## Background

People who leave pets or elderly relatives at home want to look in, talk and play from their phone. A fixed camera can't follow anyone. We want a spherical home camera companion robot that drives about the floor. It will be made by a consumer electronics firm with its own moulding and circuit board lines, 100,000 a year.

## Goals

- Live 2K video over a view of at least 120 degrees, also in the dark; sound both ways; recording to a microSD card that the owner can change.
- Moods that a person can read across a room, and a class 1 (IEC 60825-1) spot of light on the floor for pets to chase.
- Drive at 0.5 m/s, turn on the spot and climb rug edges of 5 mm.
- Stand up again unaided after being knocked over, from any position.
- Run 4.5 hours on a charge at an average of 1.8 W, from a 3.7 V lithium supply.
- Factory cost of at most 40 dollars.

## Constraints

- At most 105 mm long and wide, 100 mm high and 320 g.
- Takes 100 N pressed down on its top.
- Dry indoor floors with hair and crumbs, rooms of 10 to 30 °C.
- Finds and uses our present dock: infrared beacon, 5 V at 2 A, two sprung pins 9 mm apart that reach contacts 4 to 6 mm above the floor.
- Holds our present toy wand by its 3 mm stem, at least 5 mm deep, in the top.
- The tool room builds moulds with up to four side slides, and no collapsing or unscrewing cores.
- Final assembly is by hand. A plug pushed into a wrong socket must do no damage.

---

## What the ball has to do

I take a ball of 95 mm, cut off below so that it stands 89.2 mm high. At 282 g it weighs 2.77 N. Three cases size it: turning on the spot, 100 N on the top, and lying on its side with nobody near.

## Moving, looking and getting up

| Question | Option | Verdict |
|---|---|---|
| Travel | Closed ball driven by a weight inside | Even at 100 mm diameter, a 5 mm edge needs the centre of mass √(50² − 45²) = 22 mm off centre. Too far for a packed ball |
| | Two wheels and a skid | The skid has to slide up every rug edge |
| | **Two short tracks** | A driven surface meets the edge |
| Looking round | Pan and tilt head | Two more motors and trains, against the cost aim |
| | **Fixed wide lens** | The tracks turn the whole robot |
| Getting up | Folding arms | More drives, and gaps for hair |
| | **Low ballast in a round shell** | No moving parts |

The axles lie 30 mm apart and the tracks 42 mm. The tracks' crowned edges run into the ball's outline, so the robot can roll back over them.

A steel weight in each cheek, about 45 g together, sits some 25 mm under the ball's centre. That gives 45 × 25 / 282 = 4 mm of the estimated 7 mm by which the centre of mass lies low. Lying on its side, the robot then has 2.77 × 7 = 19 N·mm to right itself.

## A motor that doesn't fit beside its wheel

Only 16.5 mm lie between the middle plane and each track, and a small brushed motor is 20 mm long. So each motor lies above its own track, and a spur train leads down to the rear wheel.

- **Need:** with all weight on the ends of the tracks and a friction of 1, a turn takes at most 2.77 × 15 / 42 = 0.99 N a track. At the track's mid-thickness, 11.75 mm from the axle, that is 11.6 mN·m.
- **Two stages, 9 : 1:** 0.82 × 9 × 0.81 = 6 mN·m. Too little.
- **Three stages, 25.2 : 1:** 0.82 × 25.2 × 0.73 = 15.1 mN·m rated. At 10,900 / 25.2 = 433 rpm the track runs at 0.53 m/s.

The driver holds each motor to 1 A, which is 48 mN·m at the wheel. The track should slip at about 30 mN·m, still to be tested, and so spare the gears.

Moulded gears serve the cost aim: six a robot would be dear to hob. Only the motor pinion is hobbed brass, for its press fit on a 1 mm shaft. The middle stage runs acetal on acetal, so the train gets grease. Each side frame holds motor, gear pins and outer bush in one moulding, and the closed case keeps hair out.

## 100 N down to the floor

With its own weight the robot puts 103 / 4 = 26 N on each wheel. The wheel's middle stands 5 mm outside the middle of its bush: 130 N·mm on a 2.96 mm shaft is 51 MPa. The outer bush carries 26 × 15 / 10 = 39 N, or 3.3 MPa over 3 × 4 mm where sintered bronze bears 10, and the inner one 13 N. The shaft is weakest where its 1.96 mm journal ends, 5.3 mm from the inner bush's middle: 69 N·mm over 0.74 mm³ is 93 MPa, and annealed 303 yields at 205 or more. Each idler turns on a 3.5 mm pin, whose tail stands 8 mm deep in the frame.

For the 2 mm cap I take a whole sphere: 0.41 × 100 × 46.5 / (2,300 × 2²) = 0.2 mm of dent. Seams, holes and the flatter top will add to that.

## Floors inside a ball

From below come the belly cover, the running gear, the chassis deck at 26 mm, the cell, the upper frame at 39 mm, and the drive and main boards. The 10 mm cell and the foam pads above and below it share 11.7 mm of height, so it can swell into the foam.

Round the belly cover the outside is three shells. Separate windows for eyes, ranger, night lamps and dock receivers would mean many seams, so one smoke-tinted visor covers them all. It passes infrared, and 45 lamps an eye shine through it. Only the camera and the laser get clear windows. The laser dips 5 degrees from 46 mm up, which puts its dot about half a metre ahead.

The cap carries speaker, microphone and the wand's socket. Its windows, sound holes and vents take all four slides that the tool room allows. The upper frame's posts for camera, eyes and sensor board have faces that look in several directions, so their screw holes are drilled in a jig.

## What each piece is made of

| Pieces | Material | Process |
|---|---|---|
| Cap, lower shell, upper frame | PC-ABS | injection moulded |
| Visor, camera bezel, laser window | PC | injection moulded |
| Belly cover, eye masks, button, speaker box and hood | ABS | injection moulded |
| Card cover | TPE | injection moulded |
| Chassis, side frames, gear covers | PA6-GF30 | injection moulded |
| Wheels, cluster gears; output gears | acetal; PA6 | injection moulded |
| Tracks, microphone boot | silicone | compression moulded |
| Motor pinions | brass C360 | turned, hobbed |
| Output shafts | stainless 303 | turned, knurled, milled |
| Idler pins; charging contacts | stainless 304; brass C260, gold plated | cold headed |
| Keel weights | mild steel S235, zinc plated | forged, drilled, tapped |
| Heat spreader | aluminium 5052-H32 | stamped |
| Pads and seals | foam, rubber | die cut |
| Nine circuit boards | FR4 | etched, populated |

At 100,000 a year moulds pay for themselves, and they ask for draft and even walls. Forging gives the weights their curved side without milling. Motors, bushes, dowel pins, cell, camera, laser, speaker, microphone and screws are bought.

## Leads that can't be mixed up

No lead crosses a moving joint. The motors have six-way plugs and the sensor board the only five-way one at 1 mm pitch, because a motor on the sensor socket would burn a pin. The cell's five-way plug and the dock's two-way one are the only two at 2 mm pitch. The cap's four-way plug matches the eyes', but the eye leads are under 30 mm long and its socket is about 50 mm away. The eyes are plugged in first. The card's flat cable fits the camera's wider socket too, but is too short to reach it.

## Building and opening it

1. Build both drive units; screw them and the weights under the chassis.
2. Add the lower shell, then the belly cover with contacts, button and card board.
3. Lay in the cell; screw on upper frame, boards and heat spreader.
4. Fit camera and eyes, plug in the cell, then lower the visor onto three towers.
5. Plug in the cap's lead, latch the cap on, and insert card and card cover.

A pin through a vent on each side frees the cap's rear latches. Four screws open the belly. A new cell means taking off cap, visor and upper frame.

## Check against the brief

| Target | Verdict |
|---|---|
| 105 × 105 × 100 mm, 320 g | Met: 95 × 95 × 89.2 mm, 282 g |
| 0.5 m/s | Met at 3.7 V: 0.53 m/s at rated torque. At 3.5 V it is 0.50 before driver losses; if a low cell is too slow, the motor needs a faster winding |
| Turn on the spot | Met at a friction of 1: 11.6 of 15.1 mN·m |
| 5 mm edge | To be tested. The chin's skid clears 6.3 mm, the belly behind it only 4.6 mm and the lower shell's rims beside the tracks 4.1 mm, but head-on the tracks meet the edge first and lift them; they pull 2.6 N. If belly or rims drag on a slanting approach, they must be raised |
| Stands up from any position | Missed if set down gently on its cap, where it may stay; other positions to be tested. Before release the cap's nearly flat top and its rear lip must be reshaped together until a robot laid upside down rolls off them by itself, and off the rim of the wand's hole too |
| 4.5 h at 1.8 W | Not shown: 9.07 Wh × 0.9 / 1.8 = 4.53 h leaves under 1% on an estimated 0.9. An aged cell will fall short, so a larger cell or a lower draw is needed |
| 2K, 120 degrees | Met: 2304 × 1296, 137 degree lens; at 60 degrees off axis a ray from the lens's rim passes 5.7 mm out, inside the bezel's 6.6 |
| Dark, sound, moods | To be tested |
| Class 1 light spot | Not shown: the module is sold as class 1, but its output, also with a driver fault, must be measured against 0.39 mW |
| Card, wand | Card met: microSD socket. The wand's hole is over 5 mm deep, but tapers from 3.1 to 3.0 mm; if it doesn't grip the stem, it needs ribs |
| 100 N on top | To be tested; shafts and bushes hold |
| Dock | Contacts met: 9 mm apart, 4.7 mm up; finding it to be tested |
| 10 to 30 °C | To be tested. Docked, I estimate 17 K of warming, which makes up to 47 °C inside; the charger pauses when the cell passes 45 °C. If it does, the charging current must come down |
| Hair and crumbs | To be tested |
| Four slides | Met: the cap uses all four; no core collapses or unscrews |
| Wrong plugs | Met, for the cap's lead by reach and order, for the card's flat cable by reach |
| 40 dollars | Not costed; to be priced before release |

Weak spots that I accept: a fall from a table may bend an axle, and nothing seals against water. Still open: shallow hollows in the outline can stop the robot at a lean of 40 to 60 degrees. There the controller, which knows the lean from its inertial sensor, is to run the track that touches the floor to and fro to rock the robot upright; whether one track can do so from a sideways lean must be tried, and if not, the hollows filled. The model still has the cap's nearly flat top and its rear lip not yet reshaped.

design.py (build123d, millimetres) builds the pieces and their assembly, and ends with product, the parts list, where each made piece names the folder of its shop programs. Its other words: bodies: what moves as one, the first standing still; joins: how the copies of a body hold; joints: a tree, each at 0 in the pose drawn; stops: copies that meet at the end of a range; couples: gears, screws, belts and cables; followers: pushed along until they touch; rolls: how it runs on the floor; cables: drawn only; order: each copy with the way it comes from, and how far; show: about six seconds of the product at work; along: threaded on before the wire is fixed; yearly: how many are made in a year; spec: the ratings, loads, sizes and flows of such a product; drives: what moves each axis. Part 1 of 3:

FILE: design.py
"""Spherical home camera robot on two rubber tracks. It faces -y; +x is its left side."""
import math
from functools import cache

from build123d import *


# Ball. Azimuths run from the face (0) to the back (180), latitudes up from the ball's centre.
BALL_R = 47.5
BALL_Z = 41.7
WALL = 2.0
INNER_R = BALL_R - WALL
LOWER_INNER_R = BALL_R - 2.3  # the lower shell takes the knocks
DRAFT = 1.0
LOWER_SEAM = (-15, -12.5, -8, -2.5, 1, 3, 4, 5.5, 7.5, 9.5, 13, 17, 19.5)  # latitudes, every 15 degrees of azimuth
UPPER_SEAM = (41.5, 42.5, 43.5, 44, 42.5, 39.5, 35.5, 31.5, 29, 28, 30, 32.5, 34)
SHELL_TILT = 15  # lower shell and visor leave their moulds leaning forward
CAP_TILT = 20  # the cap leaves its mould leaning back
TONGUE_R, TONGUE_T, TONGUE_H, TONGUE_PLAY = 44.8, 1.0, 1.6, 0.3  # lap of the lower seam
CAP_LAP = 2.0  # lap of the upper seam in degrees
LAP_PLAY = 0.1

# Swept lip of the cap: the crown rises off the ball toward the back, and a scoop runs up to meet it.
CROWN_RISE, CROWN_SPREAD, CROWN_FLARE = 16, 1.7, 1.3
SCOOP_RISE, SCOOP_FADE, SCOOP_POWER, LIP_CRISPNESS = 6.5, 2.4, 2.2, 7
WAND_Y, WAND_D, WAND_DEPTH = 5.5, 3.0, 6  # socket of the feather wand
MIC_Y, MIC_HOLE = 21, 1.4

# Opening for the running gear, and the belly between the tracks
OPENING_X, OPENING_Y, OPENING_BOW, OPENING_CORNER = 29, 34.6, 5.2, 3
BELLY_X, BELLY_WALL = 15.5, 1.2
BELLY_ROWS = ((-36, 9.6, 12.4), (-24, 7.0, 8.8), (-12, 5.7, 6.5), (0, 4.9, 5.3), (12, 4.6, 4.8), (24, 5.4, 6.2), (36, 9.8, 12.6))  # y, keel, edge
SKID_X, SKID_Y, SKID_Z, SKID_D = -9.5, -28, 6.3, 2.1

# Face
CAMERA_LAT, BEZEL_D, BEZEL_SEAT_D, GLASS_D, GLASS_T = 22.5, 17, 15.8, 14.4, 0.5
LASER_LAT, LASER_WINDOW_D, LASER_SEAT_D = 5.5, 4.2, 2.7
EYE_AZIMUTH, EYE_LAT, EYE_ROLL = 35.6, 19.8, 4
DOT_PITCH, DOT_D, DOT_ROWS, DOT_DEPTH = 2.85, 1.8, 7, 0.1

# Running gear
AXLE_Y, AXLE_Z = 15, 12.5
TRACK_X, TRACK_W, TRACK_T, TRACK_CROWN = 21, 9, 1.5, 1.3  # the crown runs out into the ball's outline, so that the robot rolls over the track's edge
WHEEL_R, WHEEL_W, RIM_T, DISH_DEPTH, HUB_CAP_D, HUB_CAP_SINK = AXLE_Z - TRACK_T, 8.4, 1.5, 2.5, 12, 0.5
WHEEL_X0, WHEEL_X1, WHEEL_WEB = TRACK_X - WHEEL_W / 2, TRACK_X + WHEEL_W / 2, 1.2
WHEEL_GATE_R = 10  # on the rim's inner face, so that the tread stays smooth
RIB_W, RIB_H = 2, 0.6  # guide rib inside the track
TRACK_GRIP, TRACK_SHORT = 0.4, 0.4  # drawn at its free length, this much inside the wheels all round and at each end: 3% of stretch, 1.7 N of tension

# Gear train, the same on both sides: 30/10 x 30/10 x 28/10 = 25.2 : 1
# Motor pinion, cluster gears, output gear and gear pins get 0.1 g of PAO grease for plastics before the gear cover goes on
MODULE, PRESSURE_ANGLE, SHIFT, BACKLASH = 0.4, 20, 0.35, 0.07
PINION_TEETH, CLUSTER_TEETH, OUTPUT_TEETH = 10, 30, 28
CLUSTER_W, CLUSTER_L, PINION_W, OUTPUT_W, PINION_BORE = 2, 5.3, 3, 2.5, 1
TRAIN_BEARINGS = (120, 45, 100)  # from each gear to the next faster one, degrees up from the rear
FIRST_CLUSTER_X, SECOND_CLUSTER_X, OUTPUT_GEAR_X, MOTOR_PINION_X = 5.7, 8.5, 11.3, 5.5  # 0.8 between the wheels' faces, 0.4 with all end play taken up
GEAR_PIN_D, GEAR_PIN_L, GEAR_PIN_XS, GEAR_PIN_PRESS, GEAR_BORE = 1.5, 12, (3.9, 5.6), 0.015, 1.58
GATE_R, GATE_WELL_D, GATE_WELL_DEPTH = 3.2, 1.8, 0.3  # three pin gates in each web, sunk below its face
GEAR_ROOM, CASE_WALL = 0.5, 1.1
SHAFT_D, JOURNAL_D, FLAT_DEPTH, SHAFT_X0, SHAFT_X1 = 3, 2, 0.45, 4.7, 23.4
WHEEL_SEAT_D = 2.6  # so that its knurl passes through the outer bush
OUTER_BUSH, INNER_BUSH = (3, 6, 4), (2, 5, 3)  # ISO 2795: bore, outside, length
RUNNING_PLAY, PRESS, BUSH_PRESS, KNURLED_PRESS, LEAD_IN = 0.04, 0.06, 0.03, 0.035, 0.3
HUB_X, HUB_D, IDLER_HUB_X1, IDLER_BORE = 19, 6.2, 23.3, 3.7
IDLER_PIN_D, IDLER_TAIL_D, IDLER_HEAD_D, IDLER_HEAD_T, IDLER_TAIL_L = 3.5, 3, 5.4, 1.1, 8
END_PLAY, SHAFT_CHAMFER = 0.2, 0.3
GEAR_SEAT_D = SHAFT_D - RUNNING_PLAY
SHAFT_SEATS = ((GEAR_SEAT_D, OUTPUT_GEAR_X, OUTPUT_GEAR_X + OUTPUT_W), (WHEEL_SEAT_D, HUB_X, SHAFT_X1))  # each knurled, with a flat

# N30 brushed motor with a tail shaft for its encoder
MOTOR_D, MOTOR_FLATS, MOTOR_L, MOTOR_PILOT_D, MOTOR_SHAFT_D, MOTOR_KNURL_D, MOTOR_SCREW_SPAN = 12, 10, 20, 4, 1, 1.1, 9
MAGNET_D, MAGNET_BORE, MAGNET_T, MAGNET_GAP, MAGNET_POLES, HALL_R = 9, 0.92, 1.5, 1.5, 14, 4.2
ENCODER_W, ENCODER_DOWN, ENCODER_UP, ENCODER_T, ENCODER_HOLE, TERMINAL_X, TERMINAL_HOLE = 12, 5, 13, 0.8, 2, 4.6, 1
MAGNET_Z = MOTOR_L + ENCODER_T + MAGNET_GAP
MAGNET_DISH_R, MAGNET_DISH_DEPTH = 30, 0.6  # a shallow dish inside the lower shell keeps each magnet clear of the wall

# Side frames and gear covers
FRAME_X0, FRAME_X1, COVER_X0, COVER_X1 = 14, BELLY_X, 3.6, 4.9
FRAME_ARC_R, INNER_BUSH_X, BUSH_RING, MOTOR_SCREW_X = 42, 4.5, 0.1, FRAME_X0 + 0.3
COVER_SCREWS = ((6.7, 11.9), (21.6, 17.6))
DOWELS, DOWEL_D, DOWEL_EAR_D, DOWEL_SLOT, LOCATING_PLAY = ((9.2, 27.1), (22.9, 14.4)), 1.5, 3.2, 0.2, 0.04
COVER_PLAY = 0.1
CORNER_X, CORNER_YS, CORNER_D, CORNER_Z0, CORNER_Z1 = 10.4, (-23, 28.5), 4, 12, 22
CUP_D, CUP_BORE = 6.4, 4.3
SHELF_Y0, SHELF_Y1 = 9, 24.8

# Chassis and what it carries
PLATE, EAR_T = 1.3, 1.5
DECK_Z, DECK_T, DECK_R = 26, 1.8, 41.5
BATTERY, BATTERY_Y, TRAY_H, TRAY_PLAY, TRAY_WALL = (52, 40, 10), -13, 5, 0.3, 1.2  # 104050 pouch cell, 2 longer for its protection board
BATTERY_PAD, BATTERY_PAD_R, BATTERY_PAD_Y = (26, 22, 1.2), 2, -14
SHELL_SCREWS, SHELL_BOSS_Z = ((31, -21.5), (-31, -21.5), (9, 36.5), (-9, 36.5)), 25.2
DECK_POSTS = ((29.6, -13.5), (-29.6, -13.5), (20, 31), (-20, 31))
CASE_YS, SPINE_W, SPINE_H, SPINE_DEPTH = (7, 25.2), 5.4, 3, 2.4  # the gear cases stand through the deck on both sides of its spine, which is ribbed above and below
CABLE_SLOT_Y, CABLE_SLOT = 31, (9, 5.4)

# A keel weight in each cheek of the lower shell brings the centre of mass 7 mm under the ball's centre
KEEL_X, KEEL_L, KEEL_R, KEEL_CORNER, KEEL_DRAFT = 26.7, 32, LOWER_INNER_R - 0.7, 2, 5
KEEL_Z0, KEEL_PARTING, KEEL_Z1 = 8, 20.5, CORNER_Z1
KEEL_SCREWS, KEEL_SCREW, KEEL_SCREW_L, KEEL_HOLE_DEPTH, KEEL_SINK_D = ((31, 4.5), (31, -4.5)), 2, 6, 6.5, 4.2

# Belly fittings
ISLAND_Z, BELLY_SEAT_Z = 7.3, CORNER_Z0 - PLATE
CONTACT_PITCH, CONTACT_Y, CONTACT_Z, CONTACT_D, CONTACT_TAIL_D, CONTACT_TAIL_L, CONTACT_HOLE = 9, 2, 4.7, 5, 2.5, 1.6, 2.6
CONTACT_BOARD, CONTACT_BOARD_YS, CONTACT_BOARD_Z, CONTACT_SCREW, DOCK_LEADS = (15, 1), (-3.1, 4.2), 11.2, (0, -0.6), ((5.6, -1.4), (-5.6, -1.4))
SERVICE_BOARD, SERVICE_Y, SERVICE_Z, SERVICE_STEP = (25, 18.7, 1), -5, ISLAND_Z, 1.2
CARD, CARD_X, CARD_LIFT, CARD_SLOT, CARD_GUIDE_Z = (11, 15, 1), -4.4, 0.45, (11.3, 1.3), 8.1  # microSD; its slot leads right up to the socket's mouth
FINGER_R, FINGER_Z, DISH_W = 7, 7.35, 8.8  # in this dish a fingertip pushes the card the 0.8 mm that latch and release it
CARD_LID, CARD_LID_Z, NAIL_SCOOP, NAIL_Z = (15, 9.6, 0.8), 6.4, (7, 4.2), 7
LID_PEGS, LID_TETHER, PEG_D, PEG_BARB_D, TETHER_L = ((5.7, -3.1), (-5.7, -3.1)), (-5.7, 3.3), 1.5, 2.2, 7
BUTTON_X, BUTTON_Z, BUTTON_D, BUTTON_H, BUTTON_FLANGE_D, BUTTON_FLANGE_T, BUTTON_NUB_D, BUTTON_NUB_H = 8, 6.8, 6, 1.4, 7.2, 0.8, 1.8, 1.35
BUTTON_PLAY, SWITCH_TRAVEL = 0.1, 0.2

# Upper frame and boards
UPPER_Z, UPPER_R, UPPER_BACK, REAR_RIB, REAR_RIB_Y = 39, 43.3, 38, (34, 1.1, 2.8), 30.2
DRIVE_BOARD, DRIVE_BOARD_Y, DRIVE_BOARD_Z = (50, 32, 1), 2, 45.4
DRIVE_SCREWS = ((21.5, -10), (-21.5, -10), (0, 1), (-9, 24))
DRIVE_TAIL_XS, DRIVE_TAIL_Y = (-3.4, -17.6), 37.4  # carries the cell's socket out from under the main board
MAIN_BOARD, MAIN_BOARD_Y, MAIN_BOARD_Z = (50, 42, 1.2), 7, 52.5
MAIN_SCREWS = ((22, 4), (-22, 4), (22, 25), (-22, 25))
TOWERS, TAB_T, GUSSET_R = ((29.8, -6, 68.6), (-29.8, -6, 68.6), (0, 32.5, 66.4)), 1.8, 32.4
SNAP_X, SNAP_Y, SNAP_W, SNAP_T, SNAP_Z, SNAP_LEAN = 26.6, 3, 6, 1.4, 61, 0.3
SNAP_BARB, SNAP_PLAY, SNAP_H, SNAP_RAMP, BLADE = 1, 0.2, 3, 55, (1.1, 14)  # these ramps only draw the seam shut at the sides
CAMERA_BOARD, CAMERA_BACK, CAMERA_SCREW_X = (20, 15, 1), 30, 8
LENS_SHOULDER, LENS_FRONT, BEZEL_BACK, GLASS_SEAT = 42.8, 44.7, 44.2, 46.4
BEZEL_BORE = 8.8  # passes over the lens's nose as the visor is lifted
HOLDER_FRONT, LENS_D = 37, 8  # M8 lens thread
LENS_SEAL_D, LENS_SEAL_BORE, LENS_SEAL_T = 12.4, 7.2, 2
LASER_D, LASER_L, LASER_GAP, LASER_DIP = 4, 10, 0.9, 5  # its dot lies on the floor half a metre ahead
SENSOR_BOARD, SENSOR_Y, SENSOR_Z, SENSOR_SCREWS = (20, 11, 1), -42.1, 32.9, ((6.5, 3.4), (-6.5, 3.4))
RANGER, RANGER_AT, RANGER_PORT_X = (4.9, 2.5, 1), (0, 1.6), 1.5
RANGER_SEAL, RANGER_SEAL_R, RANGER_PORT_D = (7, 4.2, 1.8), 2, 1.6  # squeezed against the visor, it parts emitter, receiver and night lamps
ANTENNA, ANTENNA_X, ANTENNA_Y, ANTENNA_Z, FIN_T = (22, 7, 0.2), -35, -4, 51, 1.1
EYE_SIZE, EYE_BACK, EYE_BOARD_T, EYE_SCREW, MASK_EAR_T = 23.4, 39, 0.8, 9.6, 1.2
MASK_D, MASK_R = 23, INNER_R - 0.2
PROCESSOR, PROCESSOR_Y, THERMAL_PAD, THERMAL_PAD_R = (9, 9, 0.9), MAIN_SCREWS[0][1], (9, 9, 1.75), 1
SPREADER_T, SPREADER_W, SPREADER_RISE, SPREADER_TOP_X, SPREADER_X, SPREADER_BEND = 0.8, 16, 2.2, 15.5, 25, 45
SPREADER_CORNER, SPREADER_HOLE = 2, 2.4

# In the cap, measured along its own axis
SPEAKER_D, SPEAKER_H, SPEAKER_Y, SPEAKER_Z, SPEAKER_BOX_H, SPEAKER_EAR_X = 20, 4, 3, 35, 8, 14.5
SPEAKER_EAR_T, SPEAKER_LEADS_X, SPIGOT_H = 1.4, -6.5, 0.6
DUCT_X, DUCT_T, DUCT_RISE, DUCT_GAP, RAMP_Y, HOOD_H, HOOD_YS = 12.2, 1.1, 40, 0.3, 11.3, 3, (1, 7.5)
MIC_D, MIC_H, BOOT_D, BOOT_H, BOOT_Z = 4, 1.5, 6, 2.5, 46.2
GRILLE_D, GRILLE_PITCH, GRILLE_Z, GRILLE_ROWS = 1.6, 2.6, 46, (8, 9, 8)
VENT_X, VENT_Z, VENT_ROWS, VENT_START = 14.3, 40.8, 3, 18.45
# Three latches lock the cap on square teeth of the visor, each with about 75 N. A pin through a vent pushes a rear one off its tooth; the front one then unhooks.
LATCHES = ((15.7, 18.1, 30.3, (25.6, 35)), (-15.7, 18.1, 30.3, (25.6, 35)), (0, -38.3, 14.6, (-41.8, 18.3)))  # x, y of the blade's face, height of the catch, top of the tooth's root
LATCH_BLADE, LATCH_WINDOW, LATCH_BAR, TOOTH_W, TOOTH_BITE = (5.2, 1.2), (2.6, 2.5), 1.9, 2.2, 0.8

# Thread-forming screws
BIG_SCREW, BIG_PILOT, BIG_CLEAR, BOSS_D = 2, 1.6, 2.3, 4.2
SMALL_SCREW, SMALL_PILOT, SMALL_CLEAR = 1.7, 1.35, 2.0
SCREW_L, PILOT_DEPTH = 6, 5.4
MOTOR_SCREW, MOTOR_SCREW_L = 1.6, 3

# Plugs and sockets of each board: kind, x, y, turn; at turn 0 the lead leaves toward -y
DRIVE_SOCKETS = {"J1": ("PH5 upright", -10.5, 31.7, 180), "J2": ("PH2", 5.2, 10.8, 180), "J3": ("SH6", 15.5, 12.7, 180), "J4": ("SH6", -15.5, 12.7, 180),
                 "J5": ("SH8", 9.2, -12.7, 0), "J6": ("SH5", -8.7, -12.7, 0), "J7": ("SH2", 0, -12.7, 0)}
MAIN_SOCKETS = {"J1": ("SH8", 9.2, -17.7, 0), "J2": ("FFC16", -5, -16.2, 0), "J3": ("SH4", 19.2, -17.7, 0), "J4": ("SH4", -19.2, -17.7, 0),
                "J5": ("FFC10", 13.2, 16.2, 180), "J6": ("SH4 upright", -14.5, 15, 0), "J7": ("UFL", -21, 7, 270)}
ENCODER_SOCKETS = {"J1": ("SH6", 0, 9.7, 180)}
SENSOR_SOCKETS = {"J1": ("SH5", -0.5, -2.15, 0)}  # on the back
SERVICE_SOCKETS = {"J1": ("FFC10", 0, -1, 180)}  # on the back
EYE_SOCKETS = {"J1": ("SH4 upright", 0, -4.3, 0)}  # on the back
CARD_SOCKET_AT, CARD_AT, SWITCH_AT = (CARD_X + 0.4, -0.5), (CARD_X, -2.6), (BUTTON_X, -6.3)

X, Y, Z = Vector(1, 0, 0), Vector(0, 1, 0), Vector(0, 0, 1)
SIDES = (1, -1)
BALL = Pos(0, 0, BALL_Z)
SHELL_PLANE = Plane(Rot(SHELL_TILT, 0, 0))
CAP_PLANE = Plane(Rot(-CAP_TILT, 0, 0))
GRILLE_PLANE = Plane(Rot(90 - CAP_TILT, 0, 0))
HALF_DOTS = DOT_ROWS // 2
DOTS = [(i * DOT_PITCH, j * DOT_PITCH) for j in range(HALF_DOTS, -HALF_DOTS - 1, -1) for i in range(-HALF_DOTS, HALF_DOTS + 1) if abs(i * j) < HALF_DOTS**2]


def toward(azimuth, latitude):
    a, b = math.radians(azimuth), math.radians(latitude)
    return Vector(math.sin(a) * math.cos(b), -math.cos(a) * math.cos(b), math.sin(b))


def facing(azimuth, latitude, roll=0):
    """A plane through the ball's centre that looks outward, its y axis up."""
    return Plane(Location(Plane((0, 0, 0), toward(azimuth + 90, 0), toward(azimuth, latitude))) * Rot(0, 0, roll))


CAMERA_PLANE = facing(0, CAMERA_LAT)
LASER_PLANE = facing(0, LASER_LAT)
BEAM_PLANE = Plane(LASER_PLANE.z_dir * INNER_R, X, toward(0, -LASER_DIP)).offset(-LASER_GAP - LASER_L)
EYE_PLANES = [facing(EYE_AZIMUTH, EYE_LAT, -EYE_ROLL), facing(-EYE_AZIMUTH, EYE_LAT, EYE_ROLL + 90)]  # the right eye is the left one, turned a quarter


def seam(rows, azimuth):
    """Latitude of a seam: a cubic B-spline on its rows, mirrored about the middle plane."""
    last = len(rows) - 1
    k, t = divmod(abs((azimuth + 180) % 360 - 180) / 180 * last, 1)
    weights = ((1 - t) ** 3, 3 * t**3 - 6 * t**2 + 4, -3 * t**3 + 3 * t**2 + 3 * t + 1, t**3)
    return sum(w * rows[last - abs(last - abs(int(k) + i - 1))] for i, w in enumerate(weights)) / 6


def loop(points):
    return Wire([Edge.make_spline(points, periodic=True, parameters=list(range(len(points) + 1)))])


def ball(radius):
    return Solid.make_sphere(radius).rotate(Axis.Z, 90)


def wedge_through(rays, up):
    """What a cone from the ball's centre through these directions takes in, on the side up (1) or down (-1)."""
    flat = lambda spread, z: loop([Vector(r.X * spread, r.Y * spread, z * up) for r in rays])
    return Solid.make_loft([flat(20, 16), loop([r * 38 for r in rays]), loop([r * 100 for r in rays]), flat(110, 120)], ruled=True)


@cache
def over_upper_seam(lift=0.0):
    return wedge_through([toward(a, seam(UPPER_SEAM, a) + lift) for a in range(-180, 180, 5)], 1)


@cache
def under_lower_seam(lift=0.0):
    """All that lies below the lower seam, whose face is square to the shell's axis."""
    rim = [SHELL_PLANE.to_local_coords(toward(a, seam(LOWER_SEAM, a)) * BALL_R) for a in range(-180, 180, 5)]
    ring = lambda spread, z=None: loop([SHELL_PLANE.from_local_coords((p.X * spread, p.Y * spread, p.Z + lift if z is None else z)) for p in rim])
    return Solid.make_loft([ring(0.7, -15), ring(0.8), ring(1.2), ring(1.3, -60)], ruled=True)


@cache
def gear_opening(inset=0.0):
    """The opening round the tracks and the belly, its edge square to the ball."""
    x, y = OPENING_X - inset, OPENING_Y - inset
    ends = [Edge.make_three_point_arc((s * x, s * (y - OPENING_BOW)), (0, s * y), (-s * x, s * (y - OPENING_BOW))) for s in SIDES]
    plan = Face(Wire([ends[0], Edge.make_line(ends[0] @ 1, ends[1] @ 0), ends[1], Edge.make_line(ends[1] @ 1, ends[0] @ 0)]))
    outline = plan.fillet_2d(OPENING_CORNER, plan.vertices()).outer_wire()
    points = [outline.position_at(k / 140) for k in range(140)]
    return wedge_through([Vector(p.X, p.Y, -math.sqrt(BALL_R**2 - p.length**2)) / BALL_R for p in points], -1)


def crown_point(azimuth, latitude, inset=0.0):
    """A point of the cap's skin, or of a surface inset under it."""
    way, above = toward(azimuth, latitude), (latitude - seam(UPPER_SEAM, azimuth) + 1 - 0.7 * inset) / 10
    if way.Y < 0.02 or above < 0.01:
        return way * (BALL_R - inset)
    top = CROWN_RISE * way.Y**2 * (1 + CROWN_SPREAD * way.X**2) * (1 + CROWN_FLARE * way.Y**2) * (1 - inset / 45)
    scoop = SCOOP_RISE * math.exp(-SCOOP_FADE * way.X**2) * above**SCOOP_POWER
    return way * (BALL_R - inset + (top**-LIP_CRISPNESS + scoop**-LIP_CRISPNESS) ** (-1 / LIP_CRISPNESS))


@cache
def crown(inset=0.0):
    """The cap's body: a loft through rings of one latitude each, close together at the lip."""
    latitudes = (18, 21, 24, 27, 29.5, 32, 34, 36, 37.5, *range(39, 52), 52.5, 54, 56, 59, 62, 66, 70, 74, 78, 82, 86, 89)
    return Solid.make_loft([loop([crown_point(a, latitude, inset) for a in range(0, 360, 6)]) for latitude in latitudes])


@cache
def belly(inset=0.0, reach=BELLY_X + 1):
    """The belly's body: a loft through shallow arcs from track to track."""
    x, sections = reach + inset, []
    for y, keel, edge in BELLY_ROWS:
        rim = keel + inset + (edge - keel) * (x / BELLY_X) ** 2
        arc = Edge.make_three_point_arc((-x, y, rim), (0, y, keel + inset), (x, y, rim))
        sections.append(Wire([arc, *Wire.make_polygon([(x, y, rim), (x, y, 20 + inset), (-x, y, 20 + inset), (-x, y, rim)], close=False).edges()]))
    return Solid.make_loft(sections)


def step(point, distance, bearing):
    return point[0] + distance * math.cos(math.radians(bearing)), point[1] + distance * math.sin(math.radians(bearing))


def tip_radius(teeth):
    return MODULE * (teeth / 2 + 1 + (SHIFT if teeth == PINION_TEETH else -SHIFT))


AXLE, IDLER = (AXLE_Y, AXLE_Z), (-AXLE_Y, AXLE_Z)
SECOND_AXIS = step(AXLE, MODULE * (OUTPUT_TEETH + PINION_TEETH) / 2, TRAIN_BEARINGS[0])
FIRST_AXIS = step(SECOND_AXIS, MODULE * (CLUSTER_TEETH + PINION_TEETH) / 2, TRAIN_BEARINGS[1])
MOTOR_AXIS = step(FIRST_AXIS, MODULE * (CLUSTER_TEETH + PINION_TEETH) / 2, TRAIN_BEARINGS[2])
MOTOR_SCREWS = [(MOTOR_AXIS[0] + s * MOTOR_SCREW_SPAN / 2, MOTOR_AXIS[1]) for s in SIDES]
TERMINALS = [(s * TERMINAL_X, 0) for s in SIDES]
GEAR_PINS = (FIRST_AXIS, SECOND_AXIS)
GEAR_POCKETS = ((AXLE, OUTPUT_TEETH), (SECOND_AXIS, CLUSTER_TEETH), (FIRST_AXIS, CLUSTER_TEETH))
CORNERS = [(s * CORNER_X, y) for s in SIDES for y in CORNER_YS]
DECK_TOP, PAD_SEAT_Z, UPPER_TOP = DECK_Z + DECK_T, DECK_Z + PLATE, UPPER_Z + PLATE
BATTERY_Z = (PAD_SEAT_Z + UPPER_Z - BATTERY[2]) / 2
KEEL_CUPS = [(s * x, s * y) for s in SIDES for x, y in KEEL_SCREWS]
GATES = [step((0, 0), GATE_R, bearing) for bearing in (60, 180, 300)]
SNAP_RISE = 1 / math.tan(math.radians(SNAP_RAMP))
BARB_ROOT, BARB_TIP = -SNAP_PLAY * SNAP_RISE, (SNAP_BARB - SNAP_PLAY) * SNAP_RISE
CARD_Y, BUTTON_Y = SERVICE_Y - SERVICE_BOARD[2] - CARD_LIFT - CARD[2] / 2, SERVICE_Y - SERVICE_BOARD[2] - 0.7
NAIL_Y = CARD_Y - CARD_LID[1] / 2 - 0.3
CONTACTS = [(s * CONTACT_PITCH / 2, CONTACT_Y) for s in SIDES]
EYE_SCREWS = ((EYE_SCREW, EYE_SCREW), (-EYE_SCREW, -EYE_SCREW))
CAMERA_SCREWS = [(s * CAMERA_SCREW_X, 0) for s in SIDES]
SPEAKER_EARS = [(s * SPEAKER_EAR_X, SPEAKER_Y) for s in SIDES]
GRILLE = [((k - (count - 1) / 2) * GRILLE_PITCH, GRILLE_Z + row * GRILLE_PITCH) for row, count in enumerate(GRILLE_ROWS, -1) for k in range(count)]
VENTS = [(s * (VENT_X + k * GRILLE_PITCH), VENT_Z + row * GRILLE_PITCH) for s in SIDES for k in range(VENT_ROWS) for row in range(VENT_ROWS)]
WAND_SPOT = (0, CAP_PLANE.to_local_coords(crown_point(180, 90 - math.degrees(WAND_Y / BALL_R))).Y)
MIC_SPOT = (0, CAP_PLANE.to_local_coords(crown_point(180, 90 - math.degrees(MIC_Y / BALL_R))).Y)
FOOT = (Align.CENTER, Align.CENTER, Align.MIN)


def raised(plane):
    """A plane of the ball, as it lies above the floor."""
    return Plane(BALL * Location(plane))


def post(plane, spots, d, root, tip, draft=DRAFT, mode=Mode.ADD):
    """Round bosses or cored holes along the plane's normal: d across at the tip, wider toward the root."""
    wide = d / 2 + abs(tip - root) * math.tan(math.radians(draft))
    with Locations(*[Location(plane) * Pos(u, v, min(root, tip)) for u, v in spots]):
        if draft:
            Cone(*((wide, d / 2) if tip > root else (d / 2, wide)), abs(tip - root), align=FOOT, mode=mode)
        else:
            Cylinder(d / 2, abs(tip - root), align=FOOT, mode=mode)


def pocket(plane, spots, d, mouth, floor, draft=DRAFT):
    post(plane, spots, d, mouth, floor, draft, Mode.SUBTRACT)


def hole(plane, spots, d, start, end):
    post(plane, spots, d, start, end, 0, Mode.SUBTRACT)


def lead_in(plane, spots, d, mouth, way):
    """Chamfers the mouths of holes that run along the normal (1) or against it (-1)."""
    pocket(plane, spots, d - 0.2, mouth, mouth + way * (LEAD_IN + 0.1), 45)


def pilot(plane, spots, d, mouth, way, depth=PILOT_DEPTH):
    """Cored holes for thread-forming screws, d across at half their depth, running along the normal (1) or against it (-1)."""
    pocket(plane, spots, d - 0.05, mouth, mouth + way * depth, 0.5)
    lead_in(plane, spots, d, mouth, way)


def pad(plane, spots, size, root, tip, draft=DRAFT, mode=Mode.ADD):
    """Rectangular ribs, walls or windows along the plane's normal: size at the tip, wider toward the root."""
    more = 2 * abs(tip - root) * math.tan(math.radians(draft))
    ends = [Wire.make_rect(size[0] + grow, size[1] + grow, Plane.XY.offset(z)) for z, grow in ((root, more), (tip, 0))]
    block = Solid.make_loft(ends, ruled=True) if draft else Solid.extrude(Face(ends[0]), Z * (tip - root))
    with Locations(*[Location(plane) * Pos(u, v) for u, v in spots]):
        add(block, mode=mode)


def window(plane, spots, size, start, end, draft=0):
    pad(plane, spots, size, start, end, draft, Mode.SUBTRACT)


def turned(profile):
    """A solid of revolution about z through the corners (radius, z)."""
    with BuildPart(mode=Mode.PRIVATE) as body:
        with BuildSketch(Plane.XZ):
            Polygon(*profile, align=None)
        revolve(axis=Axis.Z)
    return body.part


ORIGIN = [(0, 0)]
XY, YZ, XZ = Plane.XY, Plane.YZ, Plane.XZ


# ---- Shells. Each is built about the ball's centre.
def shell_boss_plane(x, y):
    return Plane((x, y, SHELL_BOSS_Z - BALL_Z), X, SHELL_PLANE.z_dir)


def magnet_dish(side, more=0.0):
    """The ball that hollows the wall, deepest over the outer rim of an encoder magnet."""
    axis = Vector(0, MOTOR_AXIS[0], MOTOR_AXIS[1] - BALL_Z)
    rim = X * side * (FRAME_X1 + MAGNET_Z + MAGNET_T) + axis + axis.normalized() * MAGNET_D / 2
    return Pos(rim.normalized() * (LOWER_INNER_R + MAGNET_DISH_DEPTH - MAGNET_DISH_R)) * ball(MAGNET_DISH_R + more).rotate(Axis.Z, 180)


def make_lower_shell():
    with BuildPart() as room:
        add(ball(LOWER_INNER_R))
        for side in SIDES:
            add(magnet_dish(side))
        post(SHELL_PLANE, ORIGIN, 2 * (TONGUE_R - 1), 20, -BALL_R, mode=Mode.INTERSECT)
    with BuildPart() as rebate:
        post(SHELL_PLANE, ORIGIN, 2 * BALL_R + 4, -5, 20, 0)
        pocket(SHELL_PLANE, ORIGIN, 2 * (TONGUE_R + TONGUE_T) - 0.3, -5, 20, 0.5)
        add(under_lower_seam(), mode=Mode.SUBTRACT)
    with BuildPart() as bosses:  # for the chassis, each tied to the wall by a rib
        for x, y in SHELL_SCREWS:
            seat = shell_boss_plane(x, y)
            spot = SHELL_PLANE.to_local_coords(seat.origin)
            post(seat, ORIGIN, BOSS_D, -22, 0)
            pad(Location(seat) * Rot(0, 0, math.degrees(math.atan2(spot.Y, spot.X))), [(5, 0)], (9, 1.1), -22, -1.5, 0.5)
        add(ball(BALL_R - WALL / 2), mode=Mode.INTERSECT)
    with BuildPart() as shell:
        add(ball(BALL_R))
        add(room.part, mode=Mode.SUBTRACT)
        add(under_lower_seam(TONGUE_H), mode=Mode.INTERSECT)
        add(rebate.part, mode=Mode.SUBTRACT)
        add(bosses.part)
        for x, y in SHELL_SCREWS:
            pilot(shell_boss_plane(x, y), ORIGIN, BIG_PILOT, 0, -1)
        add(gear_opening(), mode=Mode.SUBTRACT)
    return shell.part


def visor_tab(x, y, z, height):
    """A tab's outline over a tower, drawn up along the shell's axis."""
    lean = math.tan(math.radians(SHELL_TILT)) * TAB_T / 2
    with BuildPart(mode=Mode.PRIVATE) as tab:
        with BuildSketch(XY.offset(z - BALL_Z)):
            with Locations(Pos(x, y + lean) * Rot(0, 0, math.degrees(math.atan2(y, x))) * Pos(6, 0)):
                SlotCenterToCenter(12, 6)
        extrude(amount=height / SHELL_PLANE.z_dir.Z, dir=SHELL_PLANE.z_dir)
    return tab.part


def tooth_outline(face, catch, root):
    """Corners (y, z) of a latch's tooth in the cap's plane: its square underside, then its lead-in and its back."""
    out = math.copysign(1, face)
    return [(root[0] + out * 8, catch), (face - out * TOOTH_BITE, catch), (face - out * TOOTH_BITE, catch + 0.6), (face + out * 0.4, catch + 2), root]


def latch_rib(x, corners, width=TOOTH_W):
    """A rib through corners (y, z) in the cap's plane."""
    side = Wire.make_polygon([CAP_PLANE.from_local_coords((x - width / 2, *corner)) for corner in corners])
    return Solid.extrude(Face(side), X * width)


def make_visor():
    """One unbroken skin of smoke-tinted PC: the eyes shine through it, and infrared passes."""
    with BuildPart() as dots:  # a matt spot before each lamp scatters its light
        post(XY, DOTS, DOT_D, INNER_R, BALL_R + 1, 0)
        add(ball(BALL_R - DOT_DEPTH).rotate(Axis.X, -90), mode=Mode.SUBTRACT)
    with BuildPart() as skirt_room:
        post(SHELL_PLANE, ORIGIN, 2 * (TONGUE_R + TONGUE_T + TONGUE_PLAY), -5, 20, 0)
        add(under_lower_seam(TONGUE_H + 2 * LAP_PLAY), mode=Mode.INTERSECT)
    with BuildPart() as rebate:
        add(over_upper_seam())
        add(ball(BALL_R - WALL / 2), mode=Mode.SUBTRACT)
    with BuildPart() as gussets:  # fill the overhang above the side tabs
        for x, y, z in TOWERS[:2]:
            add(visor_tab(x, y, z, 3 * TAB_T))
        hole(SHELL_PLANE, ORIGIN, 2 * GUSSET_R, 0, BALL_R)
        add(over_upper_seam(CAP_LAP - 0.1), mode=Mode.SUBTRACT)
    with BuildPart() as tabs:  # three tabs that are screwed to the frame's towers, and the teeth of the cap's latches
        for x, y, z in TOWERS:
            add(visor_tab(x, y, z, TAB_T))
        add(gussets.part)
        for x, *tooth in LATCHES:
            add(latch_rib(x, tooth_outline(*tooth)))
        add(ball(BALL_R - WALL / 2 - 0.3), mode=Mode.INTERSECT)
    with BuildPart() as visor:
        add(ball(BALL_R))
        add(ball(INNER_R), mode=Mode.SUBTRACT)
        add(under_lower_seam(), mode=Mode.SUBTRACT)
        add(over_upper_seam(CAP_LAP), mode=Mode.SUBTRACT)
        add(skirt_room.part, mode=Mode.SUBTRACT)
        add(rebate.part, mode=Mode.SUBTRACT)
        add(tabs.part)
        for x, y, z in TOWERS:
            hole(Plane((x, y, z - BALL_Z + TAB_T / 2), X, SHELL_PLANE.z_dir), ORIGIN, BIG_CLEAR + 0.4, -2, 2)
        add(seat_cone(BEZEL_SEAT_D, BEZEL_D).moved(Location(CAMERA_PLANE)), mode=Mode.SUBTRACT)
        add(seat_cone(LASER_SEAT_D, LASER_WINDOW_D).moved(Location(LASER_PLANE)), mode=Mode.SUBTRACT)
        for eye in EYE_PLANES:
            add(dots.part.moved(Location(eye)), mode=Mode.SUBTRACT)
    return visor.part


def seat_cone(inner_d, outer_d, play=0.0):
    """The conical seat of a window: inner_d across inside the visor, outer_d outside."""
    z0, z1 = math.sqrt(INNER_R**2 - inner_d**2 / 4), math.sqrt(BALL_R**2 - outer_d**2 / 4)
    radius = lambda z: (inner_d + (outer_d - inner_d) * (z - z0) / (z1 - z0)) / 2 - play
    return turned([(0, z0 - 1.5), (radius(z0 - 1.5), z0 - 1.5), (radius(BALL_R + 1), BALL_R + 1), (0, BALL_R + 1)])


def snap_blade_plane(side):
    """The middle of the lower edge of a snap's window, on the cap's blade."""
    return Plane((side * (SNAP_X - SNAP_PLAY - BLADE[0] / 2), SNAP_Y, SNAP_Z - BALL_Z), X, CAP_PLANE.z_dir)


def latch_plane(x, face, catch):
    """At the middle of a latch's window, on its blade's face, looking out of the cap."""
    out = math.copysign(1, face)
    return Plane(CAP_PLANE.from_local_coords((x, face, catch - 0.05 + LATCH_WINDOW[1] / 2)), X, CAP_PLANE.y_dir * out)


def make_cap():
    with BuildPart() as rebate:
        add(ball(BALL_R - WALL / 2 + LAP_PLAY))
        add(over_upper_seam(CAP_LAP + 0.3), mode=Mode.SUBTRACT)
    with BuildPart() as fittings:
        post(CAP_PLANE, SPEAKER_EARS, BOSS_D, 55, SPEAKER_Z, 0.5)
        post(CAP_PLANE, [WAND_SPOT], WAND_D + 2.4, 55, BALL_R - WAND_DEPTH - 2.5)
        post(CAP_PLANE, [MIC_SPOT], BOOT_D + 2.4, 60, BOOT_Z)
        for x, face, catch, _ in LATCHES:
            pad(CAP_PLANE, [(x, face - math.copysign(LATCH_BLADE[1] / 2, face))], LATCH_BLADE, catch + 22, catch - LATCH_BAR, 0.5)
        for side in SIDES:
            pad(snap_blade_plane(side), ORIGIN, BLADE, 30, -3.5, 0.5)
        add(crown(WALL / 2), mode=Mode.INTERSECT)
    with BuildPart() as cap:
        add(crown())
        add(over_upper_seam(), mode=Mode.INTERSECT)
        add(crown(WALL), mode=Mode.SUBTRACT)
        add(rebate.part, mode=Mode.SUBTRACT)
        add(fittings.part)
        pilot(CAP_PLANE, SPEAKER_EARS, BIG_PILOT, SPEAKER_Z, 1)
        pocket(CAP_PLANE, [WAND_SPOT], WAND_D, BALL_R + 2, BALL_R - WAND_DEPTH - 1, 0.5)  # socket of the feather wand
        hole(CAP_PLANE, [MIC_SPOT], BOOT_D, BOOT_Z, BOOT_Z + BOOT_H)
        lead_in(CAP_PLANE, [MIC_SPOT], BOOT_D, BOOT_Z, 1)
        hole(CAP_PLANE, [MIC_SPOT], MIC_HOLE, BOOT_Z, 60)
        window(YZ, [(SNAP_Y, SNAP_Z - BALL_Z + SNAP_H / 2)], (SNAP_W + 0.8, SNAP_H), -SNAP_X - 1, SNAP_X + 1)
        for latch in LATCHES:
            window(latch_plane(*latch[:3]), ORIGIN, LATCH_WINDOW, -2, 1)
        hole(GRILLE_PLANE, GRILLE, GRILLE_D, -18, -35)  # speaker holes under the lip
        hole(GRILLE_PLANE, VENTS, GRILLE_D, -VENT_START, -35)  # beside the sound duct they let out the warm air that rises from the tracks' opening
    return cap.part


# ---- Face. Each piece is built along its own axis z, measured from the ball's centre, or for the two seals from their own foot.
def make_camera_bezel():
    with BuildPart() as bezel:
        add(seat_cone(BEZEL_SEAT_D, BEZEL_D, 0.05))
        add(ball(BALL_R).rotate(Axis.X, -90), mode=Mode.INTERSECT)
        window(XY, ORIGIN, (20, 20), 40, BEZEL_BACK)
        hole(XY, ORIGIN, GLASS_D + 0.1, GLASS_SEAT, BALL_R)
        for d, depth in ((13, 0.4), (11.6, 0.8), (10.2, 1.2)):  # steps against glare
            pocket(XY, ORIGIN, d, GLASS_SEAT, GLASS_SEAT - depth, 20)
        hole(XY, ORIGIN, BEZEL_BORE, BEZEL_BACK, GLASS_SEAT)
    return bezel.part


def make_camera_glass():
    with BuildPart() as glass:
        post(XY, ORIGIN, GLASS_D, GLASS_SEAT, GLASS_SEAT + GLASS_T, 0)
    return glass.part


def make_lens_seal():
    with BuildPart() as seal:
        Cylinder(LENS_SEAL_D / 2, LENS_SEAL_T, align=FOOT)
        Hole(LENS_SEAL_BORE / 2)
    return seal.part


def make_laser_window():
    with BuildPart() as pane:
        add(seat_cone(LASER_SEAT_D, LASER_WINDOW_D, 0.02))
        add(ball(BALL_R).rotate(Axis.X, -90), mode=Mode.INTERSECT)
        add(ball(INNER_R).rotate(Axis.X, -90), mode=Mode.SUBTRACT)  # of even thickness, so that it doesn't spread the beam
    return pane.part


def make_ranger_seal():
    with BuildPart() as seal:
        with BuildSketch():
            RectangleRounded(*RANGER_SEAL[:2], RANGER_SEAL_R)
        extrude(amount=RANGER_SEAL[2])
        hole(XY, [(s * RANGER_PORT_X, 0) for s in SIDES], RANGER_PORT_D, 0, RANGER_SEAL[2])
    return seal.part


def make_eye_mask():  # one light channel for each lamp, right up to the visor
    base = EYE_BACK + EYE_BOARD_T
    with BuildPart() as mask:
        with BuildSketch(XY.offset(base)):
            RectangleRounded(EYE_SIZE, EYE_SIZE, 2)
        extrude(amount=MASK_EAR_T)
        post(XY, ORIGIN, MASK_D, base, INNER_R)
        add(ball(MASK_R).rotate(Axis.X, -90), mode=Mode.INTERSECT)
        hole(XY, DOTS, DOT_D, base, INNER_R)
        hole(XY, EYE_SCREWS, SMALL_CLEAR, base, INNER_R)
    return mask.part


# ---- Gear train and running gear. Each round piece is built along z, which points out of the robot's side.
def gear_outline(teeth):
    """Involute teeth, the first on the x axis. Pinions are shifted out and wheels in by as much."""
    shift, alpha = SHIFT if teeth == PINION_TEETH else -SHIFT, math.radians(PRESSURE_ANGLE)
    pitch, tip = MODULE * teeth / 2, tip_radius(teeth)
    base, root = pitch * math.cos(alpha), tip - 2.25 * MODULE
    involute = lambda r: math.tan(a := math.acos(min(base / r, 1))) - a
    half = lambda r: math.degrees((MODULE * (math.pi / 2 + 2 * shift * math.tan(alpha)) - BACKLASH / 2) / (2 * pitch) + involute(pitch) - involute(r))
    start, edges = max(base, root), []
    for k in range(teeth):
        at = lambda r, side, tooth=k: step((0, 0), r, tooth * 360 / teeth + side * half(r))
        for side in SIDES:
            edges.append(Edge.make_three_point_arc(at(start, side), at((start + tip) / 2, side), at(tip, side)))
            if root < base:
                edges.append(Edge.make_line(at(root, side), at(start, side)))
        edges += [Edge.make_line(at(tip, -1), at(tip, 1)), Edge.make_line(at(root, 1), at(root, -1, k + 1))]
    return Face(Wire(edges))


def d_bore(seat_d):
    with BuildSketch(mode=Mode.PRIVATE) as section:
        Circle((seat_d - PRESS) / 2)
        with Locations(((seat_d - PRESS) / 2 - FLAT_DEPTH + 2, 0)):
            Rectangle(4, 4, mode=Mode.SUBTRACT)
    return section.sketch


def make_cluster_gear():
    with BuildPart() as gear:
        extrude(gear_outline(CLUSTER_TEETH), CLUSTER_W, dir=Z)
        extrude(gear_outline(PINION_TEETH), CLUSTER_L, dir=Z)
        hole(XY, ORIGIN, GEAR_BORE, 0, CLUSTER_L)
        lead_in(XY, ORIGIN, GEAR_BORE, CLUSTER_L, -1)
        pocket(XY, GATES, GATE_WELL_D, 0, GATE_WELL_DEPTH, 10)
    return gear.part


def make_output_gear():
    with BuildPart() as gear:
        extrude(gear_outline(OUTPUT_TEETH), OUTPUT_W, dir=Z)
        extrude(d_bore(GEAR_SEAT_D), OUTPUT_W, dir=Z, mode=Mode.SUBTRACT)
        lead_in(XY, ORIGIN, GEAR_SEAT_D - PRESS, OUTPUT_W, -1)
        pocket(XY, GATES, GATE_WELL_D, 0, GATE_WELL_DEPTH, 10)
    return gear.part


def make_motor_pinion():
    with BuildPart() as pinion:
        extrude(gear_outline(PINION_TEETH), PINION_W, dir=Z)
        hole(XY, ORIGIN, PINION_BORE, 0, PINION_W)
    return pinion.part


def make_output_shaft():
    r, journal, seat, c = GEAR_SEAT_D / 2, (JOURNAL_D - RUNNING_PLAY) / 2, WHEEL_SEAT_D / 2, SHAFT_CHAMFER
    with BuildPart() as shaft:
        add(turned([(0, SHAFT_X0), (journal - c, SHAFT_X0), (journal, SHAFT_X0 + c), (journal, OUTPUT_GEAR_X), (r - c, OUTPUT_GEAR_X), (r, OUTPUT_GEAR_X + c),
                    (r, HUB_X), (seat, HUB_X), (seat, SHAFT_X1 - c), (seat - c, SHAFT_X1), (0, SHAFT_X1)]))
        for d, start, end in SHAFT_SEATS:
            window(XY, [(d / 2 - FLAT_DEPTH + 1, 0)], (2, 4), start, end)
    return shaft.part

def wheel_blank(hub_end):
    """A dished wheel with a raised hub cap, and a groove for the track's rib."""
    rim, cap, floor, top = WHEEL_R - RIM_T, HUB_CAP_D / 2, WHEEL_X1 - DISH_DEPTH, WHEEL_X1 - HUB_CAP_SINK
    groove = [(WHEEL_R, TRACK_X + RIB_W / 2 + 0.4), (WHEEL_R - RIB_H, TRACK_X + RIB_W / 2 - 0.1)]
    tread = [(WHEEL_R - 0.3, WHEEL_X1), (WHEEL_R, WHEEL_X1 - 0.8), *groove]
    tread += [(r, 2 * TRACK_X - x) for r, x in reversed(tread)]
    inside = [(rim, WHEEL_X0), (rim - 0.2, floor - WHEEL_WEB), (cap - WHEEL_WEB, floor - WHEEL_WEB), (cap - WHEEL_WEB - 0.2, hub_end), (HUB_D / 2 + 0.2, hub_end), (HUB_D / 2, HUB_X), (0, HUB_X)]
    return turned([(0, top), (cap - 0.4, top), (cap - 0.1, top - 0.3), (cap, floor), (rim - 0.2, floor), (rim, WHEEL_X1), *tread, *inside])


def make_drive_wheel():
    with BuildPart() as wheel:
        add(wheel_blank(SHAFT_X1))
        extrude(Pos(0, 0, HUB_X) * d_bore(WHEEL_SEAT_D), SHAFT_X1 - HUB_X, dir=Z, mode=Mode.SUBTRACT)
        lead_in(XY, ORIGIN, WHEEL_SEAT_D - PRESS, HUB_X, 1)
    return wheel.part


def make_idler_wheel():
    with BuildPart() as wheel:
        add(wheel_blank(IDLER_HUB_X1 - 1))
        hole(XY, ORIGIN, IDLER_BORE, HUB_X, WHEEL_X1)
        pocket(XY, ORIGIN, IDLER_HEAD_D + 0.6, WHEEL_X1, IDLER_HUB_X1)
        lead_in(XY, ORIGIN, IDLER_BORE, IDLER_HUB_X1, -1)
    return wheel.part


def idler_pin_profile():
    shoulder, head = HUB_X - END_PLAY, IDLER_HUB_X1 + END_PLAY
    tail = [(0, shoulder - IDLER_TAIL_L), (IDLER_TAIL_D / 2 - 0.3, shoulder - IDLER_TAIL_L), (IDLER_TAIL_D / 2, shoulder - IDLER_TAIL_L + 0.5), (IDLER_TAIL_D / 2, shoulder)]
    return [*tail, (IDLER_PIN_D / 2, shoulder), (IDLER_PIN_D / 2, head), (IDLER_HEAD_D / 2, head), (IDLER_HEAD_D / 2, head + IDLER_HEAD_T - 0.3), (IDLER_HEAD_D / 2 - 0.3, head + IDLER_HEAD_T), (0, head + IDLER_HEAD_T)]


def make_idler_pin():
    with BuildPart() as pin:
        add(turned(idler_pin_profile()))
    return pin.part


def make_track():
    """A crowned band of 60 Shore A, round the z axis."""
    half, edge, bore, span = TRACK_W / 2, AXLE_Z - TRACK_CROWN, WHEEL_R - TRACK_GRIP, AXLE_Y - TRACK_SHORT
    inside = [(edge, half), (edge - 0.4, half), (bore, half - 1), (bore, RIB_W / 2 + 0.3), (bore - RIB_H, RIB_W / 2 - 0.2)]
    with BuildSketch(Plane.XZ) as section:
        with BuildLine():
            Polyline(*inside, *[(r, -z) for r, z in reversed(inside)])
            ThreePointArc((edge, -half), (AXLE_Z, 0), (edge, half))
        make_face()
    with BuildPart() as track:
        for turn in (0, 180):
            start = Rot(0, 0, turn) * Pos(span, 0) * Rot(0, 0, -90) * section.sketch
            revolve(start.faces(), Axis((span if turn == 0 else -span, 0, 0), Z), 180)
            extrude(start, 2 * span, dir=-X if turn == 0 else X)
    return track.part


# ---- Side frames and gear covers, built where they lie on the left side
def gear_case(wall, root, tip, draft=DRAFT, mode=Mode.ADD):
    """The three gear pockets and the motor's, grown by wall."""
    for centre, teeth in GEAR_POCKETS:
        post(YZ, [centre], 2 * (tip_radius(teeth) + GEAR_ROOM + wall), root, tip, draft, mode)
    with BuildSketch(YZ.offset(root), mode=Mode.PRIVATE) as lobe:
        with Locations(MOTOR_AXIS):
            SlotCenterToCenter(MOTOR_SCREW_SPAN - 2.4, 6.4 + 2 * wall + 2 * abs(tip - root) * math.tan(math.radians(draft)))
    face = lobe.sketch.face()
    extrude(face if face.normal_at().X * (tip - root) > 0 else -face, abs(tip - root), taper=draft, mode=mode)


def belly_room():
    """What the belly cover takes up, seen from the side."""
    edge = [(y, z + BELLY_WALL + 0.25) for y, _, z in BELLY_ROWS]
    with BuildPart(mode=Mode.PRIVATE) as room:
        with BuildSketch(YZ):
            with BuildLine():
                Spline(*edge)
                Polyline(edge[-1], (edge[-1][0], -5), (edge[0][0], -5), edge[0])
            make_face()
        extrude(amount=FRAME_X1 + 1)
    return room.part


def make_left_frame():
    with BuildPart() as shelf:  # roofs the track under the motor
        pad(YZ, [((SHELF_Y0 + SHELF_Y1) / 2, DECK_Z + PLATE / 2)], (SHELF_Y1 - SHELF_Y0 - 0.4, 1), FRAME_X0, DECK_R, 0.5)
        post(XY, ORIGIN, 2 * DECK_R, DECK_Z - 1, DECK_TOP + 1, 0, Mode.INTERSECT)
    with BuildPart() as frame:
        with BuildSketch(YZ.offset(FRAME_X0)):
            with Locations((0, BALL_Z)):
                Circle(FRAME_ARC_R)
            Rectangle(2 * BALL_R, 2 * DECK_Z, mode=Mode.INTERSECT)
        extrude(amount=FRAME_X1 - FRAME_X0)
        gear_case(CASE_WALL, FRAME_X1, COVER_X1)
        post(YZ, COVER_SCREWS, 3.6, FRAME_X0, COVER_X1)
        post(YZ, DOWELS, DOWEL_EAR_D - 0.4, FRAME_X1, COVER_X1)
        gear_case(0, COVER_X1, FRAME_X0, mode=Mode.SUBTRACT)
        window(YZ, [(AXLE_Y + 0.6, AXLE_Z / 2)], (9.6, 6), COVER_X1, FRAME_X0, DRAFT)  # the belly cover closes the case here
        add(belly_room(), mode=Mode.SUBTRACT)
        add(shelf.part)
        with Locations(*[Location(YZ) * Pos(*spot) for spot in DOWELS]):  # they locate the cover before its screws go in
            add(turned([(0, COVER_X1), (DOWEL_D / 2, COVER_X1), (DOWEL_D / 2, COVER_X0 + LEAD_IN), (DOWEL_D / 2 - LEAD_IN, COVER_X0), (0, COVER_X0)]))
        corners = [(CORNER_X, y) for y in CORNER_YS]
        with BuildPart(mode=Mode.PRIVATE) as lugs:  # screwed to the chassis above and to the belly cover below
            post(XY, corners, CORNER_D, CORNER_Z0, CORNER_Z1, 0)
            pad(YZ, [(y, (CORNER_Z0 + CORNER_Z1) / 2) for y in CORNER_YS], (CORNER_D, CORNER_Z1 - CORNER_Z0), FRAME_X1, CORNER_X)
            pad(XY, ORIGIN, (2 * BALL_R, 2 * BALL_R), CORNER_Z0, CORNER_Z1, 0, Mode.INTERSECT)
        add(lugs.part)
        pilot(XY, corners, BIG_PILOT, CORNER_Z0, 1)
        pilot(XY, corners, BIG_PILOT, CORNER_Z1, -1)
        post(YZ, [AXLE], OUTER_BUSH[1] + 2.4, FRAME_X1, HUB_X - END_PLAY)
        post(YZ, [SECOND_AXIS], 3, FRAME_X1, GEAR_PIN_XS[1] + GEAR_PIN_L + 0.9)  # inside the wheel's dish, tied to the bush's boss
        pad(Location(YZ) * Pos(*SECOND_AXIS) * Rot(0, 0, TRAIN_BEARINGS[0]), [(-2.4, 0)], (3, 1.2), FRAME_X1, GEAR_PIN_XS[1] + GEAR_PIN_L)
        hole(YZ, [AXLE], OUTER_BUSH[1] - BUSH_PRESS, FRAME_X0, FRAME_X0 + OUTER_BUSH[2])  # the bush is captive between this shoulder and the output gear
        lead_in(YZ, [AXLE], OUTER_BUSH[1] - BUSH_PRESS, FRAME_X0, 1)
        hole(YZ, [AXLE], SHAFT_D + 0.6, FRAME_X0, HUB_X)
        post(YZ, [IDLER], HUB_D, FRAME_X1, HUB_X - END_PLAY)
        post(YZ, [IDLER], HUB_D + 1.2, FRAME_X1, FRAME_X1 + 0.9)
        socket_end = HUB_X - END_PLAY - IDLER_TAIL_L
        post(YZ, [IDLER], HUB_D, FRAME_X0, socket_end)
        hole(YZ, [IDLER], IDLER_TAIL_D - KNURLED_PRESS, socket_end, HUB_X)
        lead_in(YZ, [IDLER], IDLER_TAIL_D, HUB_X - END_PLAY, -1)
        first_seat = FIRST_CLUSTER_X + CLUSTER_L + END_PLAY
        post(YZ, [FIRST_AXIS], 3.6, FRAME_X0, first_seat)
        post(YZ, [FIRST_AXIS], 3.6, FRAME_X1, FRAME_X1 + 0.7, 0)
        for axis, start, mouth in zip(GEAR_PINS, GEAR_PIN_XS, (first_seat, FRAME_X0)):  # each pin is pressed in to the floor of its hole
            hole(YZ, [axis], GEAR_PIN_D - GEAR_PIN_PRESS, mouth, start + GEAR_PIN_L)
            lead_in(YZ, [axis], GEAR_PIN_D, mouth, 1)
        pilot(YZ, COVER_SCREWS, SMALL_PILOT, COVER_X1, 1)
        hole(YZ, [MOTOR_AXIS], MOTOR_PILOT_D + LOCATING_PLAY, FRAME_X0, FRAME_X1)
        lead_in(YZ, [MOTOR_AXIS], MOTOR_PILOT_D + LOCATING_PLAY, FRAME_X1, -1)
        hole(YZ, MOTOR_SCREWS, 1.8, FRAME_X0, FRAME_X1)
        hole(YZ, MOTOR_SCREWS, 2 * MOTOR_SCREW + 0.3, FRAME_X0, MOTOR_SCREW_X)
    return frame.part


def make_left_cover():
    seat, ring, end = (INNER_BUSH[1] - BUSH_PRESS) / 2, (INNER_BUSH[1] - BUSH_RING) / 2, INNER_BUSH_X + INNER_BUSH[2]
    with BuildPart() as cover:
        gear_case(CASE_WALL, COVER_X1, COVER_X0, 0)
        post(YZ, COVER_SCREWS, 4.2, COVER_X1, COVER_X0, 0)
        post(YZ, DOWELS, DOWEL_EAR_D, COVER_X1, COVER_X0, 0)
        add(belly_room(), mode=Mode.SUBTRACT)
        post(YZ, [AXLE], INNER_BUSH[1] + 2.2, COVER_X1, end + 0.5)
        post(YZ, [SECOND_AXIS], 4, COVER_X1, SECOND_CLUSTER_X - END_PLAY, 0)
        hole(YZ, [FIRST_AXIS], 2 * tip_radius(CLUSTER_TEETH) + 0.6, COVER_X1, SECOND_CLUSTER_X)  # clears the first gear
        post(YZ, [FIRST_AXIS], 3.4, COVER_X1, FIRST_CLUSTER_X - END_PLAY, 0)
        with Locations(Location(YZ) * Pos(*AXLE)):  # the bush's seat; a ring in its mouth closes behind the bush
            add(turned([(0, INNER_BUSH_X), (seat, INNER_BUSH_X), (seat, end - 0.25), (ring, end - 0.1), (ring, end + 0.1), (seat + 0.2, end + 0.5), (seat + 0.2, FRAME_X0), (0, FRAME_X0)]), mode=Mode.SUBTRACT)
        hole(YZ, [AXLE], JOURNAL_D + 0.6, 0, FRAME_X0)
        post(YZ, [FIRST_AXIS], 3.6, COVER_X0, COVER_X0 - 0.4, 0)
        for axis, start, gear in zip(GEAR_PINS, GEAR_PIN_XS, (FIRST_CLUSTER_X, SECOND_CLUSTER_X)):
            hole(YZ, [axis], GEAR_PIN_D + COVER_PLAY, start - 0.1, FRAME_X0)
            lead_in(YZ, [axis], GEAR_PIN_D + COVER_PLAY, gear - END_PLAY, -1)
        hole(YZ, DOWELS[1:], DOWEL_D + COVER_PLAY, COVER_X0, COVER_X1)
        with BuildSketch(YZ.offset(COVER_X0)):  # the upper dowel stands in a slot, so that the two can't bind
            with Locations(DOWELS[0]):
                SlotCenterToCenter(DOWEL_SLOT, DOWEL_D + COVER_PLAY, rotation=math.degrees(math.atan2(DOWELS[1][1] - DOWELS[0][1], DOWELS[1][0] - DOWELS[0][0])))
        extrude(amount=COVER_X1 - COVER_X0, mode=Mode.SUBTRACT)
        hole(YZ, COVER_SCREWS, SMALL_CLEAR, COVER_X0, COVER_X1)
    return cover.part


def make_right_frame():
    with BuildPart() as frame:
        add(mirror(make_left_frame(), about=YZ, mode=Mode.PRIVATE))
    return frame.part


def make_right_cover():
    with BuildPart() as cover:
        add(mirror(make_left_cover(), about=YZ, mode=Mode.PRIVATE))
    return cover.part
